**Product:** ball screw with a flanged nut, for the feed axis of a small machine tool

**Who needs it and why**
- Machine builders and repairers want a stock screw that moves a table accurately in both directions. They machine its ends for their own bearings.
- Volume: 1,000 a year.

**Travel and drive**
- At least 370 mm of table travel, at up to 9 m/min.
- Motor: 3.5 N m continuous, 2,000 rpm at most.
- Working thrust 3 kN either way, for 600 km of travel.
- One-off crash load of 40 kN at standstill.
- ISO 3408-3 class 5, with no backlash when the working thrust reverses.

**What it fits**
- Carriage bore 58 H7. The nut's body must pass into it.
- Six M6 cap screws (ISO 4762) on a 71 mm circle, three a side, 45° apart. Heads must not stand proud.
- Grease line M6 × 1.
- A cover 36 mm from the axis, on one side of the flange. Elsewhere the flange may fill a 95 mm circle.
- Nut no longer than 95 mm, screw no longer than 850 mm.
- Plain, machinable ends at least 45 mm and 180 mm long. Both must finish to 25 mm bearing seats.

**Handling and service**
- At most 6.5 kg, for one fitter.
- The nut comes off and goes back on with its rolling elements in place.
- Rolling elements can be renewed without a new nut.

**Environment**
- Grease lubrication, indoors, behind machine covers. Some chips still get through.

**Cost and making**
- Works cost aim: 700 dollars.
- General workshop machines only; heat and surface treatment can be bought in. There is no money for a thread grinder or costly tooling.

**The machine provides**
- Guides for side loads, a brake, limit switches and end stops.

---

## What the motor and the 58 mm bore decide

At 9 m/min and 2,000 rpm the lead must be at least 4.5 mm. Torque limits it from above. At 90% efficiency, 3 kN on a 5 mm lead takes 3,000 × 0.005 / (2π × 0.9) = 2.65 N m. With up to 0.35 N m of preload drag that makes 3.0 N m. A 6 mm lead would need 3.5 N m and leave nothing. I take 5 mm, right-hand, which means 1,800 rpm at top speed.

The shaft diameter is squeezed from both sides. The nut must slide off over one end, so that end has to lie under the groove's root and still leave stock for a 25 mm seat.

| Choice | Option | Result |
|---|---|---|
| Shaft | 28 mm | Root about 25.2, so the end is 25 with no stock: out |
| | **32 mm** | Root 29.25, end 29 |
| | 40 mm | With the same wall under them, return tubes reach 30.5 mm from the axis, outside the 58 bore; the shaft alone is over 6 kg: out |
| Ball return | Inserts inside the nut | About one turn each: ten fitted inserts for the same ball count |
| | **Tubes on the nut** | Four tubes, removable from outside |
| No backlash | Two nuts and a spacer | An extra joint to fit into the 9 mm of length left |
| | Oversize balls in one groove | Four contacts on each ball, which scrub |
| | **Offset in the nut's groove** | No extra piece, two contacts |
| Hard raceway | Quench, then grind the groove | Needs a thread grinder |
| | **Nitride, then lap** | Works on general machines |

## Four loops, two for each direction

The balls are 3.175 mm on a 32.5 mm circle. Each groove is a Gothic arch with arcs of 1.71 mm radius, so a ball touches one flank of each groove at about 45°.

A loop has 2.5 loaded turns and 100 balls. About 78 of them bear, so two loops put 156 balls under load. I estimate a dynamic rating of 17 kN, still to be tested. With preload the loaded pair sees about 3.2 kN at working thrust, and (17 / 3.2)³ × 5 km = 750 km. One loop each way would give only about 125 km.

A loop takes 12.6 mm along the axis. The next whole number of leads is 15 mm, and at that pitch all four tubes are alike. With a wiper at each end, the nut is 86 mm long.

## Taking out the backlash

One loop alone has 0.08 mm of end play. Between the second and third loops the nut's groove is shifted by 0.085 mm. Two loops then bear each way, squeezed together by 0.005 mm. Shared by four contacts at 45°, that is 0.005 / 4 × 0.71 = 0.0009 mm each, an estimated 1.3 kN of preload.

Machining cannot hit a micrometre every time. The fitter therefore chooses balls in 0.001 mm grades until the drag is 0.2 to 0.35 N m.

## Getting the balls out inside a 29 mm radius

The tube is 5 mm outside with a 3.6 mm bore, and its bends are R6. A plain U with those bends would reach 29.1 mm from the axis and foul the carriage bore. So the tube crosses a flat at 43°, slopes down at 47° and ends in two upright legs. The legs are parallel, so it goes home in one push and its bore has no joint.

The flat lies 21.5 mm from the axis. The tube's top is at 26.5 and the farthest point, on a clamp screw's head, at about 28.2 mm. Each leg sits in a 5.1 mm hole. A lip 1.4 mm wide reaches into the shaft's groove and lifts the balls out. Both legs have one, so the screw runs either way.

A sheet saddle holds each tube. It meets the tube while its feet are still 0.15 mm off the flat, so two M3 screws pull it tight.

## A shaft the buyer can finish

The shaft is 750 mm long, with plain ends of 29 × 50 mm and 32 × 200 mm. The groove and its run-out take 500 mm and let the 86 mm nut travel 410 mm, which leaves overtravel for the limit switches. The ends must be masked in nitriding to stay soft, and keep 60° centre holes for the buyer's lathe.

Milled as one unbroken helix, the groove would take an estimated 18.5 hours. A year's shafts would need 1,000 × 18.5 = 18,500 hours, and a year has 8,760. The cost aim would leave 700 / 18.5 = 38 dollars an hour for the whole product. So the groove is turned on a CNC lathe with a form tool, as the nut's is: 100 turns at 200 rpm take half a minute a pass, so even 60 passes cut for only 30 minutes. The tool starts over the short end and leaves the groove in a run-out 6 mm wide and 29 mm across, just under the root. There it has about 2 mm in which to stop.

## Flange and seals

The flange is 85 × 12 mm, cut flat 32 mm from the axis to clear the cover. Counterbores 6.5 mm deep hide the 6 mm screw heads. Only the half of the body next to the flange is brought to 58 g6. The front half is 57 mm, which saves grinding and eases entry.

Each wiper has a helical ridge that runs in the groove with 0.25 to 0.3 mm of clearance. It is there to keep chips out, and it adds no drag.

## Pieces and how they are made

| Piece | Count | Material | Process and what it asks |
|---|---|---|---|
| Shaft | 1 | Nitriding steel 31CrMoV9 | Turn, stress relieve, grind, turn the groove, nitride, lap; centre holes and a run-out for the form tool |
| Nut | 1 | Nitriding steel 31CrMoV9 | Turn and groove, mill, drill, nitride, lap, grind the register; all holes before hardening |
| Return tube | 4 | Stainless steel 304 | Bend in one piece, mill both lips; one bend radius |
| Tube clamp | 4 | Steel DC01, zinc plated | Laser cut and form; one thickness, one inside radius |
| Wiper | 2 | Acetal (POM) | Turn from rod, drill dimples; ridge open at both faces |
| Balls | 400 | Bought | Graded by 0.001 mm |
| M3 clamp screws, M3 set screws, M6 plug | 8, 4, 1 | Bought | Standard lengths, thread lock |

A quench could move the grooves by an estimated 0.03 to 0.1 mm, far more than lapping can correct. Nitriding needs no quench, and lapping then takes up to 0.007 mm off each flank. The cost aim decides the small pieces: 4,000 clamps and 2,000 wipers a year do not call for a press tool or an unscrewing mould.

## Building it round the shaft

1. Screw the flange's wiper onto the shaft from the short end, then slide on the empty nut.
2. Feed balls down the tube holes into the groove.
3. Fill the tubes with greased balls and push them home.
4. Fit the clamps and their screws.
5. Run the nut both ways and measure the drag. Change the ball grade if needed.
6. Screw in the other wiper, lock both wipers, grease the nut and plug the port.

## Check against the brief

- **Travel 370 mm:** met, 410 mm.
- **Screw and nut length:** met, 750 and 86 mm.
- **Plain ends:** met, 50 and 200 mm long, 29 and 32 mm across, machinable once masked.
- **Mass 6.5 kg:** met, 5.7 kg.
- **Carriage bore, bolts, grease line:** met; all tube fittings lie within 28.3 mm of the axis, where the bore allows 29. Six holes on 71 mm, port M6 × 1.
- **Cover and flange circle:** met, 32 mm and 85 mm.
- **Nut removal:** met once a 29 mm sleeve is added; the model has none yet. The short end is 0.13 mm a side under the root, and the sleeve must follow inside the nut or the balls fall out.
- **Renewable balls:** met; clamps and tubes lift off.
- **9 m/min:** 1,800 rpm suits the motor. The lips are to be tested at speed.
- **Torque 3.5 N m:** 3.0 N m by calculation; drag to be tested.
- **600 km:** 750 km by calculation at 1.3 kN of preload; to be tested. But 0.35 N m of drag means about 1.9 kN, and 3.7 kN on the loaded pair: (17 / 3.7)³ × 5 km = 485 km, missed. The drag limit must fall to about 0.28 N m, and ball grades that can hit it be worked out.
- **40 kN crash:** 40,000 / (156 × 0.71) = 361 N a ball, 61 MPa across the shaft's run-out and 81 MPa in an end finished to 25 mm. Pulling on the flange, it puts 40,000 / (6 × 20.1) = 332 MPa in the M6 screws, under the 580 MPa proof stress of class 8.8. Hinged over 700 mm, the shaft buckles at about 147 kN. The estimated static rating is 48.8 kN; the raceway is to be tested.
- **Class 5 and no backlash:** to be tested on a first article. Both depend on the lapped form.
- **Chips:** to be tested. The wipers do not touch, so fine dust can pass. If it harms the balls' way, the ridges must be made to touch.
- **General machines:** no thread grinder is used; met only if the groove's trial gives class 5.
- **1,000 a year:** one lathe cuts the shafts' grooves in 1,000 × 0.5 = 500 hours by calculation; to be tested. Lapping, the nuts and fitting are not in that sum, and their hours are still to be worked out.
- **700 dollars:** not costed. Bought balls, sheet clamps, turned wipers, the turned groove and the half-ground body serve it.

The main weakness is the shaft's groove. Before release a trial must show that so slender a shaft keeps its lead and form under the form tool, and the cost has to be worked out from it. The screw also runs back under thrust, so a vertical axis depends on the machine's brake.

design.py (build123d, millimetres) builds the pieces and their assembly, and ends with product, the parts list, where each made piece names the folder of its shop programs. Its other words: bodies: what moves as one, the first standing still; joints: a tree, each at 0 in the pose drawn; order: each copy with the way it comes from, and how far; show: about six seconds of the product at work; stands: false if it is held, hung or bolted down; mounted: what a wall, door or bench holds; comes_out: pulls right out; spins: how it spins; part_of: the larger machine; yearly: how many are made in a year; spec: the ratings, loads, sizes and flows of such a product; lead: screwed in along its way; tolerances: datums, sizes and fits that matter, by piece.

FILE: design.py
"""Ball screw 32 x 5 with blank ends and a flanged nut with four return tubes. The axis is X."""
from math import atan, cos, pi, radians, sin, sqrt, tan

from build123d import *


# Raceway: a right-hand Gothic arch
LEAD = 5
BALL_D, BALL_CIRCLE = 3.175, 32.5  # 1/8 inch balls
ARCH_R, CONTACT = 0.54 * BALL_D, 45
LOOPS, LOOP_PITCH, FIRST_LOOP = 4, 3 * LEAD, 17.5
LOOP_TURNS, LOOP_BALLS = 2.5, 100  # a loop keeps a gap of two to three balls, by their grade
LOOP_PLAY = 0.08  # the end play that one loop would have by itself
PRELOAD = 0.005  # the nut's groove is offset by the play and this: two loops bear each way with 1.3 kN
LAP = 0.007  # lapping opens each flank by up to this, and the balls are graded up to suit; both are drawn without it

# Shaft
SHAFT_D, SHAFT_L, SHAFT_CHAMFER = 32, 750, 1
STUB_D, STUB_L = 29, 50  # under the groove's root, so that nut and wipers pass
CENTRE_D, CENTRE_MOUTH, CENTRE_L = 3.15, 6.7, 7  # DIN 332 A centre holes
GROOVE_TURNS = 100
RUN_OUT_L = 6  # turned as deep as the short end: the groove's form tool stops in it
NUT_AT = 329  # from the short end
STROKE = 410  # from the groove's start to its run-out

# Nut
NUT_L, NUT_CHAMFER, NUT_FILLET = 86, 0.5, 0.5
HOUSING_D, REGISTER_PLAY = 58, 0.01  # ISO 286 H7/g6 in the carriage's housing
NOSE_D, NOSE_L = 57, 35
NECK_D, NECK_L = 57, 3
FLANGE_D, FLANGE_T, FLANGE_FLAT = 85, 12, 32
TUBE_FLAT, FLAT_START, FLAT_END = 21.5, 7, 73
BORE_D = 33.5
BOLT_CIRCLE, BOLT_D = 71, 6.6
BOLT_ANGLES = [side + step for side in (0, 180) for step in (-45, 0, 45)]
COUNTERBORE_D, COUNTERBORE_L = 11, 6.5  # for ISO 4762 M6
PORT_D, PORT_CORE, PORT_L, PORT_X, PORT_ANGLE = 6, 5, 10, 79, 270  # oil port M6 x 1
OILWAY_D, PLUG_L, PLUG_TIP = 2, 6, 4.8
DRILL_POINT = 118

# Return tube: it lies aslant on the flat and slopes down to two parallel legs
TUBE_D, TUBE_BEND, SKEW, SLOPE = 5, 6, 43, 47
TUBE_WALL = 0.7
LEG_INSET = 0.35  # inside the tangent, so that the ball way fades into the nut's groove with no ledge
PICK_UP = 10  # degrees above the axis, where the balls leave the groove
SHOULDER_Z, SEAT_Z, SEAT_D = 8.9, 8.8, 5.1
BED_PLAY, BEND_PLAY = 0.15, 0.1
LIP_W, LIP_Z, LIP_LAND, LIP_TAPER, LIP_FILLET = 1.4, 5.5, 0.2, 20, 1.5

# Tube clamp
SHEET, SHEET_BEND = 0.8, 0.5
SADDLE_L, SADDLE_W = 14, 5.3
NIP = 0.15  # the saddle meets the tube while its feet are so far off the flat
FOOT, CLAMP_CORNER = 5.3, 0.5
LUG_R, LUG_CORNER = 2.9, 2.5
SCREW_D, SCREW_CORE, SCREW_CLEAR, SCREW_Y = 3, 2.5, 3.4, 11.5
SCREW_L, SCREW_PITCH, SCREW_HOLE_L = 5, 0.5, 6

# Wiper
RECESS_D, WIPER_D, WIPER_T = 42, 41.9, 5
WIPER_GAP, WIPER_CHAMFER, WIPER_LEAD_IN = 0.25, 0.5, 1.5
GRUB_L, GRUB_TIP, GRUB_INSET = 6, 0.7, 3  # ISO 4027 cone point
GRUB_ANGLES = (247.5, 337.5)  # in the flange, between the bolt holes
DIMPLE_D, DIMPLE_PILOT = 2.6, 1.5

PITCH_R = BALL_CIRCLE / 2
ARCH_OFFSET = (ARCH_R - BALL_D / 2) * sin(radians(CONTACT))
LEAD_ANGLE = atan(LEAD / (pi * BALL_CIRCLE))
SLANT_ROOM = BALL_D / 2 * sin(radians(CONTACT)) * (1 / cos(LEAD_ANGLE) - 1)  # the axial section crosses the groove aslant
FLANK_OFFSET = ARCH_OFFSET - LOOP_PLAY / 4 - SLANT_ROOM
LEAD_OFFSET = LOOP_PLAY + PRELOAD
GROOVE_START = STUB_L - LEAD + (NUT_AT + FIRST_LOOP - STUB_L) % LEAD
REGISTER_D = HOUSING_D - REGISTER_PLAY
FLANGE_X = NUT_L - FLANGE_T
NECK_X = FLANGE_X - NECK_L
LOOP_XS = [FIRST_LOOP + i * LOOP_PITCH for i in range(LOOPS)]
OFFSET_X = sum(LOOP_XS) / LOOPS  # in the empty groove between the second and third loop
TUBE_BORE = TUBE_D - 2 * TUBE_WALL
RIDGE_R = BALL_D / 2 - WIPER_GAP
SADDLE_H = TUBE_D - NIP
TUBE_Z = TUBE_FLAT + TUBE_D / 2
LEG_X, LEG_Y = LEAD * (LOOP_TURNS + PICK_UP / 360) / 2, PITCH_R - LEG_INSET
HALF_TURNS = LOOP_TURNS / 2 + PICK_UP / 360
TOP_Y = LEG_X / tan(radians(SKEW))
KNEE_Z = TUBE_Z - (LEG_Y - TOP_Y) * tan(radians(SLOPE))
LIP_X = LEAD * (LOOP_TURNS + atan(LIP_Z / (LEG_Y - TUBE_D / 2)) / pi) / 2  # the lip follows the groove
LUG_AT = Vector(0, -SCREW_Y).rotate(Axis.Z, SKEW)  # from its saddle

LEG = Pos(LEG_X, LEG_Y, 0)  # a leg's place in its half of a loop
HALF_LOOPS = [Location((x, 0, 0), (0, 0, turn)) for x in LOOP_XS for turn in (0, 180)]
BALL_PLACES = [Pos(LEAD_OFFSET / 4 * (1 if half.position.X > OFFSET_X else -1), 0, 0) * half for half in HALF_LOOPS]
CLAMP_PLACES = [Location((x, 0, TUBE_FLAT + NIP), (0, 0, -SKEW)) for x in LOOP_XS]
SCREW_PLACES = [half * Pos(0, SCREW_Y, TUBE_FLAT) for half in HALF_LOOPS]
WIPER_TURNS = [360 * (x - FIRST_LOOP) / LEAD for x in (0, NUT_L)]  # each ridge lies in the groove
WIPER_PLACES = [Rot(WIPER_TURNS[0], 0, 0), Location((NUT_L, 0, 0), (WIPER_TURNS[1], 0, 180))]
DIMPLE_ANGLES = [180 + WIPER_TURNS[1] - a for a in GRUB_ANGLES]
ABOVE = (Align.CENTER, Align.CENTER, Align.MIN)


def radial(x, angle, r):
    """A place whose Z points away from the axis; the angle runs from +Y to +Z."""
    return Rot(angle - 90, 0, 0) * Pos(x, 0, r)


def grub_places(r):
    """On the axes of the wipers' set screws: two in the nose, then two in the flange."""
    return [wiper * radial(GRUB_INSET, a, r) for wiper in WIPER_PLACES for a in DIMPLE_ANGLES]


def point_length(d):
    return d / 2 / tan(radians(DRILL_POINT / 2))


def ball_helix(turns=1):
    """The line of the balls' centres, from under the axis at x = 0."""
    return Plane((0, 0, 0), (0, 0, -1), (1, 0, 0)) * Edge.make_helix(LEAD, turns * LEAD, PITCH_R)


def arch():
    """The groove's section round a ball: the shaft takes its inner half, the nut its outer."""
    wide = sqrt(ARCH_R**2 - ARCH_OFFSET**2) - FLANK_OFFSET
    deep = sqrt(ARCH_R**2 - FLANK_OFFSET**2) - ARCH_OFFSET
    corners = [(wide, 0), (0, deep), (-wide, 0), (0, -deep)]
    with BuildSketch(Plane.XZ.shift_origin((0, 0, -PITCH_R))) as section:
        with BuildLine():
            for i in range(4):
                RadiusArc(corners[i], corners[i - 1], ARCH_R)
        make_face()
    return section.sketch.face()


def coil(section, start, turns):
    """A section swept along the helix, one solid a turn."""
    turn = Solid.sweep(section, ball_helix(), is_frenet=True)
    return [Pos(start + i * LEAD, 0, 0) * turn for i in range(turns)]


def drilling(d, depth, core):
    """A blind hole down from z = 0 that ends in the point of its core drill."""
    with BuildPart() as hole:
        with Locations(Plane.YX):
            Cylinder(d / 2, depth, align=ABOVE)
        with Locations(Plane.YX.offset(depth)):
            Cone(core / 2, 0, point_length(core), align=ABOVE)
    return hole.part


def shaft_outline():
    """(x, r) from the short end to the long one."""
    stub, r, c = STUB_D / 2, SHAFT_D / 2, SHAFT_CHAMFER
    step, end = r - stub, STUB_L + GROOVE_TURNS * LEAD
    return [(0, stub - c), (c, stub), (STUB_L, stub), (STUB_L + step, r),
            (end - RUN_OUT_L, r), (end - RUN_OUT_L + step, stub), (end - step, stub), (end, r),
            (SHAFT_L - c, r), (SHAFT_L, r - c)]


def centre_hole():
    """(depth, r) from the tip to the mouth."""
    r, mouth = CENTRE_D / 2, CENTRE_MOUTH / 2
    return [(CENTRE_L, 0), (CENTRE_L - point_length(CENTRE_D), r), ((mouth - r) / tan(radians(30)), r), (0, mouth)]


def make_shaft():
    section = arch()
    with BuildPart() as shaft:
        with BuildSketch():
            Polygon(*centre_hole(), *shaft_outline(), *[(SHAFT_L - x, r) for x, r in centre_hole()[::-1]], align=None)
        revolve(axis=Axis.X)
        add(coil(section, GROOVE_START, GROOVE_TURNS), mode=Mode.SUBTRACT)
    return shaft.part


def tube_line(start=LIP_Z):
    """The tube's centre line: up a leg, up the slope, and on to the middle."""
    with BuildLine(mode=Mode.PRIVATE) as line:
        FilletPolyline((LEG_X, LEG_Y, start), (LEG_X, LEG_Y, KNEE_Z), (LEG_X, TOP_Y, TUBE_Z), (0, 0, TUBE_Z), radius=TUBE_BEND)
    return line.wire()


def tube_bed():
    """The round-bottomed slot that takes a slope of the tube and its bends from above."""
    _, knee, _, bend, _ = tube_line().order_edges()
    rim = Polyline(knee @ 1, (LEG_X, TOP_Y, TUBE_Z), (LEG_X, LEG_Y + BED_PLAY, TUBE_Z), knee @ 0 + (0, BED_PLAY), knee @ 0)
    above = Pos(0, -BED_PLAY) * make_face([knee, *rim.edges()])
    with BuildPart() as bed:
        extrude(above, BED_PLAY, both=True)
        offset(amount=TUBE_D / 2)
        with BuildSketch(Plane(bend ^ 0)):
            Circle(TUBE_D / 2 + BEND_PLAY)
        sweep(path=bend)
    return bed.part


def make_nut():
    nose, register, neck, rim, c = NOSE_D / 2, REGISTER_D / 2, NECK_D / 2, FLANGE_D / 2, NUT_CHAMFER
    turns = NUT_L // LEAD // 2 + 1
    halves = coil(arch(), OFFSET_X - LEAD_OFFSET / 2 - turns * LEAD, turns) + coil(arch(), OFFSET_X + LEAD_OFFSET / 2, turns)
    groove, bed = [Rot(180, 0, 0) * turn for turn in halves], tube_bed()
    ball_way = drilling(TUBE_BORE, SEAT_Z, TUBE_BORE)
    screw_hole = drilling(SCREW_D, SCREW_HOLE_L, SCREW_CORE)
    port = drilling(PORT_D, PORT_L, PORT_CORE)
    with BuildPart() as nut:
        with BuildSketch():
            Polygon((0, RECESS_D / 2), (0, nose), (NOSE_L, nose), (NOSE_L + c, register), (NECK_X - c, register),
                    (NECK_X, neck), (FLANGE_X, neck), (FLANGE_X, rim), (NUT_L, rim), (NUT_L, RECESS_D / 2),
                    (NUT_L - WIPER_T, RECESS_D / 2), (NUT_L - WIPER_T, BORE_D / 2), (WIPER_T, BORE_D / 2),
                    (WIPER_T, RECESS_D / 2), align=None)
            chamfer([v for v in vertices() if v.X in (0, NUT_L) or v.Y == rim], c)
            roots = (FLANGE_X, neck), (WIPER_T, RECESS_D / 2), (NUT_L - WIPER_T, RECESS_D / 2)
            fillet([vertices().sort_by_distance(root)[0] for root in roots], NUT_FILLET)
        revolve(axis=Axis.X)
        add(groove, mode=Mode.SUBTRACT)
        # Flats for the tubes and on the flange
        with BuildSketch(Plane.XZ):
            with Locations((FLAT_START, TUBE_FLAT)):
                RectangleRounded(FLAT_END - FLAT_START, rim, NUT_FILLET, align=Align.MIN)
            with Locations((FLANGE_X, FLANGE_FLAT)):
                Rectangle(FLANGE_T, rim, align=Align.MIN)
        extrude(amount=rim, both=True, mode=Mode.SUBTRACT)
        # Bed, seat and ball way of each leg
        with Locations(HALF_LOOPS):
            add(bed, mode=Mode.SUBTRACT)
        with Locations([half * LEG * Pos(0, 0, SEAT_Z) for half in HALF_LOOPS]):
            Cylinder(SEAT_D / 2, TUBE_FLAT, align=ABOVE, mode=Mode.SUBTRACT)
            add(ball_way, mode=Mode.SUBTRACT)
        with Locations(SCREW_PLACES):
            add(screw_hole, mode=Mode.SUBTRACT)
        # Bolt holes
        with Locations([Rot(a, 0, 0) * Location((NUT_L, BOLT_CIRCLE / 2, 0), (0, 90, 0)) for a in BOLT_ANGLES]):
            CounterBoreHole(BOLT_D / 2, COUNTERBORE_D / 2, COUNTERBORE_L, FLANGE_T)
        # Oil port and its way to the bore
        with Locations(radial(PORT_X, PORT_ANGLE, rim)):
            add(port, mode=Mode.SUBTRACT)
            Hole(OILWAY_D / 2, rim)
        # Holes for the wipers' set screws, drilled clear through the flange
        with Locations(grub_places(rim)):
            CounterBoreHole(SCREW_D / 2, SCREW_CLEAR / 2, rim - register, rim - PITCH_R)
    return nut.part


def make_tube():
    line, tip = tube_line(), TUBE_BORE / 2 + LIP_LAND
    with BuildPart() as tube:
        with BuildSketch(Plane(line @ 0)):
            Circle(TUBE_D / 2)
            Circle(TUBE_BORE / 2, mode=Mode.SUBTRACT)
        sweep(path=line)
        # The lip carries the bore's wall on into the shaft's groove; its back tapers to clear the root
        with Locations((LEG_X, LEG_Y - TUBE_BORE / 2 + TUBE_WALL)):
            Box(2 * TUBE_D, TUBE_D, SHOULDER_Z, align=(Align.CENTER, Align.MIN, Align.MIN), mode=Mode.SUBTRACT)
        with BuildSketch(Plane.XZ.offset(-LEG_Y)):
            with Locations((LIP_X, SHOULDER_Z / 2)), GridLocations(LIP_W + TUBE_D, 0, 2, 1):
                RectangleRounded(TUBE_D, SHOULDER_Z, LIP_FILLET)
        extrude(amount=TUBE_D, both=True, mode=Mode.SUBTRACT)
        with BuildSketch(Plane(line @ 0, (0, 1, 0), (1, 0, 0))):
            Polygon((tip, 0), (tip + TUBE_WALL, 0), (tip + TUBE_WALL, TUBE_WALL / tan(radians(LIP_TAPER))), align=None)
        revolve(axis=Axis(line @ 0, (0, 0, 1)), mode=Mode.SUBTRACT)
        # The other end is alike
        add(tube.part, rotation=(0, 0, 180))
    return tube.part


def clamp_plan(spread=0):
    """The clamp from above, saddle along Y; spread is what each wall adds when it lies flat."""
    lug, foot, end = LUG_AT + (spread, 0), FOOT + spread, SADDLE_L / 2
    side = [(lug.X - LUG_R, lug.Y - LUG_R), (lug.X + LUG_R, lug.Y - LUG_R), (lug.X + LUG_R, -end),
            (foot, 0), (foot, end), (LUG_R - lug.X, end)]
    with BuildSketch() as plan:
        with BuildLine():
            FilletPolyline(*side, *[(-x, -y) for x, y in side], radius=2 * (3 * [LUG_CORNER] + 3 * [CLAMP_CORNER]), close=True)
        make_face()
        with Locations(lug, -lug):
            Circle(SCREW_CLEAR / 2, mode=Mode.SUBTRACT)
    return plan.sketch


def make_clamp():
    plan = clamp_plan()
    half = LUG_AT.X + 2 * LUG_R
    with BuildPart() as clamp:
        with BuildSketch(Plane.XZ):
            Rectangle(2 * half, SHEET, align=ABOVE[1:])
            Rectangle(SADDLE_W + 2 * SHEET, SADDLE_H + SHEET, align=ABOVE[1:])
            Rectangle(SADDLE_W, SADDLE_H, align=ABOVE[1:], mode=Mode.SUBTRACT)
            for height, radius in ((0, SHEET_BEND + SHEET), (SHEET, SHEET_BEND),
                                   (SADDLE_H, SHEET_BEND), (SADDLE_H + SHEET, SHEET_BEND + SHEET)):
                fillet([v for v in vertices() if abs(v.Y - height) < 0.01 and abs(v.X) < half - SHEET], radius)
        extrude(amount=half, both=True)
        extrude(plan, 2 * SADDLE_H, both=True, mode=Mode.INTERSECT)
    return clamp.part


def make_wiper():
    bore, root = SHAFT_D / 2 + WIPER_GAP, PITCH_R - BALL_D / 2
    with BuildSketch(Plane((0, 0, -PITCH_R), (0, 0, -1), (0, 1, 0))) as section:
        Circle(RIDGE_R)
    ridge = coil(section.sketch.face(), -LEAD, 3)
    with BuildPart() as wiper:
        with BuildSketch(Plane.YZ.offset(-2 * LEAD)):
            Circle(WIPER_D / 2)
            Circle(bore, mode=Mode.SUBTRACT)
        extrude(amount=5 * LEAD)
        add(ridge)
        # One lead of it, countersunk on both sides to trim the ridge's ends
        with BuildSketch():
            with Locations((0, root)):
                Rectangle(WIPER_T, WIPER_D / 2 - root, align=Align.MIN)
            chamfer(vertices().group_by(Axis.Y)[0], WIPER_LEAD_IN + WIPER_GAP)
            chamfer(vertices().group_by(Axis.Y)[-1], WIPER_CHAMFER)
        revolve(axis=Axis.X, mode=Mode.INTERSECT)
        # Dimples for the set screws' points
        with Locations([radial(GRUB_INSET, a, WIPER_D / 2) for a in DIMPLE_ANGLES]):
            CounterSinkHole(DIMPLE_PILOT / 2, DIMPLE_D / 2, DIMPLE_PILOT, 90)
    return wiper.part


def make_ball():
    with BuildPart() as ball:
        Sphere(BALL_D / 2)
    return ball.part


def make_clamp_screw():
    head_d, head_h, cross_l, cross_w, cross_h = 5.6, 2.4, 3, 0.7, 1.4  # ISO 7045 M3
    with BuildPart() as screw:
        Cylinder(head_d / 2, head_h, align=ABOVE)
        fillet(edges().sort_by(Axis.Z)[-1], head_h / 2)
        with Locations((0, 0, -SCREW_L)):
            Cylinder(SCREW_D / 2, SCREW_L, align=ABOVE)
        with BuildSketch(Plane.XY.offset(head_h)):
            Rectangle(cross_l, cross_w)
            Rectangle(cross_w, cross_l)
        extrude(amount=-cross_h, mode=Mode.SUBTRACT)
    return screw.part


def make_set_screw(d, length, tip):
    """ISO 4026 or 4027; the key is half the thread's size."""
    with BuildPart() as screw:
        with Locations((0, 0, -length)):
            Cylinder(d / 2, length, align=ABOVE)
        chamfer(edges().sort_by(Axis.Z)[0], (d - tip) / 2)
        with BuildSketch():
            RegularPolygon(d / 4, 6, major_radius=False)
        extrude(amount=-length / 3, mode=Mode.SUBTRACT)
    return screw.part


def half_loop():
    """The balls' centres from the middle of the loaded turns to the middle of the tube."""
    race, tube = ball_helix(HALF_TURNS), tube_line()
    path = Wire([race, Edge.make_line(race @ 1, tube @ 0), *tube.order_edges()])
    return [path @ (i / LOOP_BALLS) for i in range(1, LOOP_BALLS, 2)]


if __name__ == "__main__":
    axis = Pos(0, 0, FLANGE_D / 2)
    tube, clamp, wiper, ball = make_tube(), make_clamp(), make_wiper(), make_ball()
    clamp_screw, grub = make_clamp_screw(), make_set_screw(SCREW_D, GRUB_L, GRUB_TIP)
    centres = half_loop()
    grub_top = (WIPER_D - DIMPLE_D + GRUB_TIP) / 2 + GRUB_L
    assembly = Compound(children=[
        axis * Pos(-NUT_AT, 0, 0) * make_shaft(),  # Shaft-1
        axis * make_nut(),  # Nut-1
        *[axis * Pos(x, 0, 0) * tube for x in LOOP_XS],  # Return tube
        *[axis * place * Pos(centre) * ball for place in BALL_PLACES for centre in centres],  # Ball
        *[axis * place * clamp for place in CLAMP_PLACES],  # Tube clamp
        *[axis * place * Pos(0, 0, NIP + SHEET) * clamp_screw for place in SCREW_PLACES],  # Clamp screw
        *[axis * place * wiper for place in WIPER_PLACES],  # Wiper
        *[axis * place * grub for place in grub_places(grub_top)],  # Wiper screw
        axis * radial(PORT_X, PORT_ANGLE, FLANGE_D / 2) * make_set_screw(PORT_D, PLUG_L, PLUG_TIP),  # Port plug-1
    ])


def copies(name, count, first=1):
    return [f"{name}-{first + i}" for i in range(count)]


ON_AXIS, ALONG, BACK, UP = [0, 0, FLANGE_D / 2], [1, 0, 0], [-1, 0, 0], [0, 0, 1]
ON_REGISTER = [(NOSE_L + NECK_X) / 2, 0, -REGISTER_D / 2]
RACEWAY = {"ball circle": [-0.005, 0.005], "flank": [-LAP, 0], "lead in a turn": 0.008, "contact angle": [-3, 3], "ra": 0.2}
SHOW_TURNS = 42


def loading_steps():
    """The balls are fed down the holes into the groove one by one; each tube is filled from both ends, and pushed home."""
    centres, out = half_loop(), Vector(0, 0, 2 * TUBE_Z)
    feed, close = [], []
    for loop in range(LOOPS):
        fill = [{"put": [f"Return tube-{loop + 1}"]}]
        for i in 2 * loop, 2 * loop + 1:
            frame = Plane(BALL_PLACES[i])
            points = [frame.from_local_coords(centre) for centre in centres]
            way_out = [-out]
            for k, name in enumerate(copies("Ball", len(centres), i * len(centres) + 1)):
                to_leg = HALF_TURNS * LEAD - centres[k].X
                if Vector(centres[k].Y, centres[k].Z).length < PITCH_R + 0.01:
                    feed.append({"put": [name], "path": [frame.x_dir * to_leg, out], "lead": LEAD, "at": ON_AXIS})
                elif centres[k].Z < SHOULDER_Z:
                    feed.append({"put": [name], "path": [out]})
                else:
                    way_out = [points[k - 1] - points[k], *way_out]
                    fill.insert(1, {"put": [name], "path": way_out})
        close += [{"group": f"filled tube {loop + 1}", "steps": fill}, {"put": [f"@filled tube {loop + 1}"], "path": [out]}]
    return feed + close


product = {
    "name": "Ball screw 32 x 5 with flanged nut",
    "yearly": 1000,
    "part_of": "machine tool feed axis",
    "stands": False,
    "mounted": ["Shaft-1"],  # it turns in the machine's bearings, and the nut is bolted to the carriage
    "pieces": {
        "Shaft": {"folder": "shaft", "material": "nitriding steel 31CrMoV9", "finish": "steel"},
        "Nut": {"folder": "nut", "material": "nitriding steel 31CrMoV9", "finish": "steel"},
        "Return tube": {"folder": "tube", "material": "stainless steel 304", "finish": "stainless steel"},
        "Tube clamp": {"folder": "clamp", "material": "steel DC01", "finish": "zinc steel"},
        "Wiper": {"folder": "wiper", "material": "acetal (POM)", "finish": "black plastic"},
        # Graded by 0.001 from 0.01 under to 0.03 over: the fitter takes the size that gives 0.2 to 0.35 N m of drag
        "Ball": {"bought": f"BALL {BALL_D}"},
        # All screws and the plug go in with thread lock
        "Clamp screw": {"bought": f"ISO7045 M{SCREW_D}x{SCREW_L}", "finish": "blackened steel"},
        "Wiper screw": {"bought": f"cone point set screw ISO 4027 M{SCREW_D}x{GRUB_L}", "finish": "blackened steel", "grams": 0.25,
                        "threads": [{"male": True, "d": SCREW_D, "pitch": SCREW_PITCH, "from": [0, 0, 0], "to": [0, 0, (SCREW_D - GRUB_TIP) / 2 - GRUB_L]}]},
        "Port plug": {"bought": f"ISO4026 M{PORT_D}x{PLUG_L}", "finish": "blackened steel"},
    },
    "bodies": {"shaft": ["Shaft-1"],
               "nut": ["Nut-1", "Port plug-1", *copies("Return tube", LOOPS), *copies("Ball", LOOPS * LOOP_BALLS),
                       *copies("Tube clamp", LOOPS), *copies("Clamp screw", 2 * LOOPS), *copies("Wiper", 2), *copies("Wiper screw", 4)]},
    # Thrust turns it back: brake and end stops are the machine's. The nut comes off the short end onto a sleeve
    "joints": [{"name": "feed", "type": "screw", "on": "shaft", "moves": "nut", "at": ON_AXIS, "axis": ALONG, "pitch": LEAD,
                "range": [360 * (STUB_L - NUT_AT + travel) / LEAD for travel in (0, STROKE)], "comes_out": True}],
    "order": [{"put": ["Shaft-1"]},
              {"put": ["Wiper-2"], "from": BACK, "travel": NUT_AT + NUT_L + 10, "lead": LEAD, "at": ON_AXIS},
              {"put": ["Nut-1"], "from": BACK, "travel": NUT_AT + NUT_L + 10},
              *loading_steps(),
              {"put": copies("Tube clamp", LOOPS), "from": UP, "travel": 20},
              {"put": copies("Clamp screw", 2 * LOOPS), "from": UP, "travel": 20},
              {"put": ["Wiper-1"], "from": BACK, "travel": NUT_AT + 10, "lead": LEAD, "at": ON_AXIS},
              *[{"put": [f"Wiper screw-{i + 1}"], "from": Plane(place).z_dir, "travel": 30} for i, place in enumerate(grub_places(0))],
              {"put": ["Port plug-1"], "from": [0, 0, -1], "travel": 15}],
    "spins": {"axis": ALONG, "at": ON_AXIS},
    "show": [{"move": {"spin": SHOW_TURNS * 360, "feed": -SHOW_TURNS * 360}, "seconds": 6}],
    "spec": {"size": [SHAFT_L, FLANGE_D, FLANGE_D / 2 + FLANGE_FLAT], "grams": 5700, "rpm": 2150,
             "mates": [["Nut-1", f"spigot {HOUSING_D} g6"], ["Nut-1", f"PCD {BOLT_CIRCLE}"], ["Nut-1", f"M{PORT_D}"]],
             # Dynamic and static rating, on the two loops that bear each way
             "loads": [{"on": "Nut-1", "newtons": rating, "way": ALONG} for rating in (17400, 48800)]},
    # ISO 3408-3 class 5. A position is the run-out about the raceway's axis; h6 on the register as drawn is 58 g6
    "tolerances": {"Shaft": {"general": "ISO 2768-mK", "datums": [[SHAFT_L - STUB_L, 0, SHAFT_D / 2], [0, 0, STUB_D / 4]],
                             "raceway": {**RACEWAY, "lead in 300": 0.023, "straightness": 0.04},
                             "features": [{"at": [x, 0, d / 2], "size": "h6", "position": 0.02, "ra": 0.8}
                                          for x, d in ((STUB_L / 2, STUB_D), (SHAFT_L - STUB_L, SHAFT_D))]},
                   "Nut": {"general": "ISO 2768-mK", "datums": [[FLANGE_X, 0, -BOLT_CIRCLE / 2], ON_REGISTER],
                           "raceway": {**RACEWAY, "lead offset": [-0.005, 0.005], "flange run-out": 0.016},
                           "features": [{"at": ON_REGISTER, "size": "h6", "position": 0.016, "ra": 0.8}]}},
}
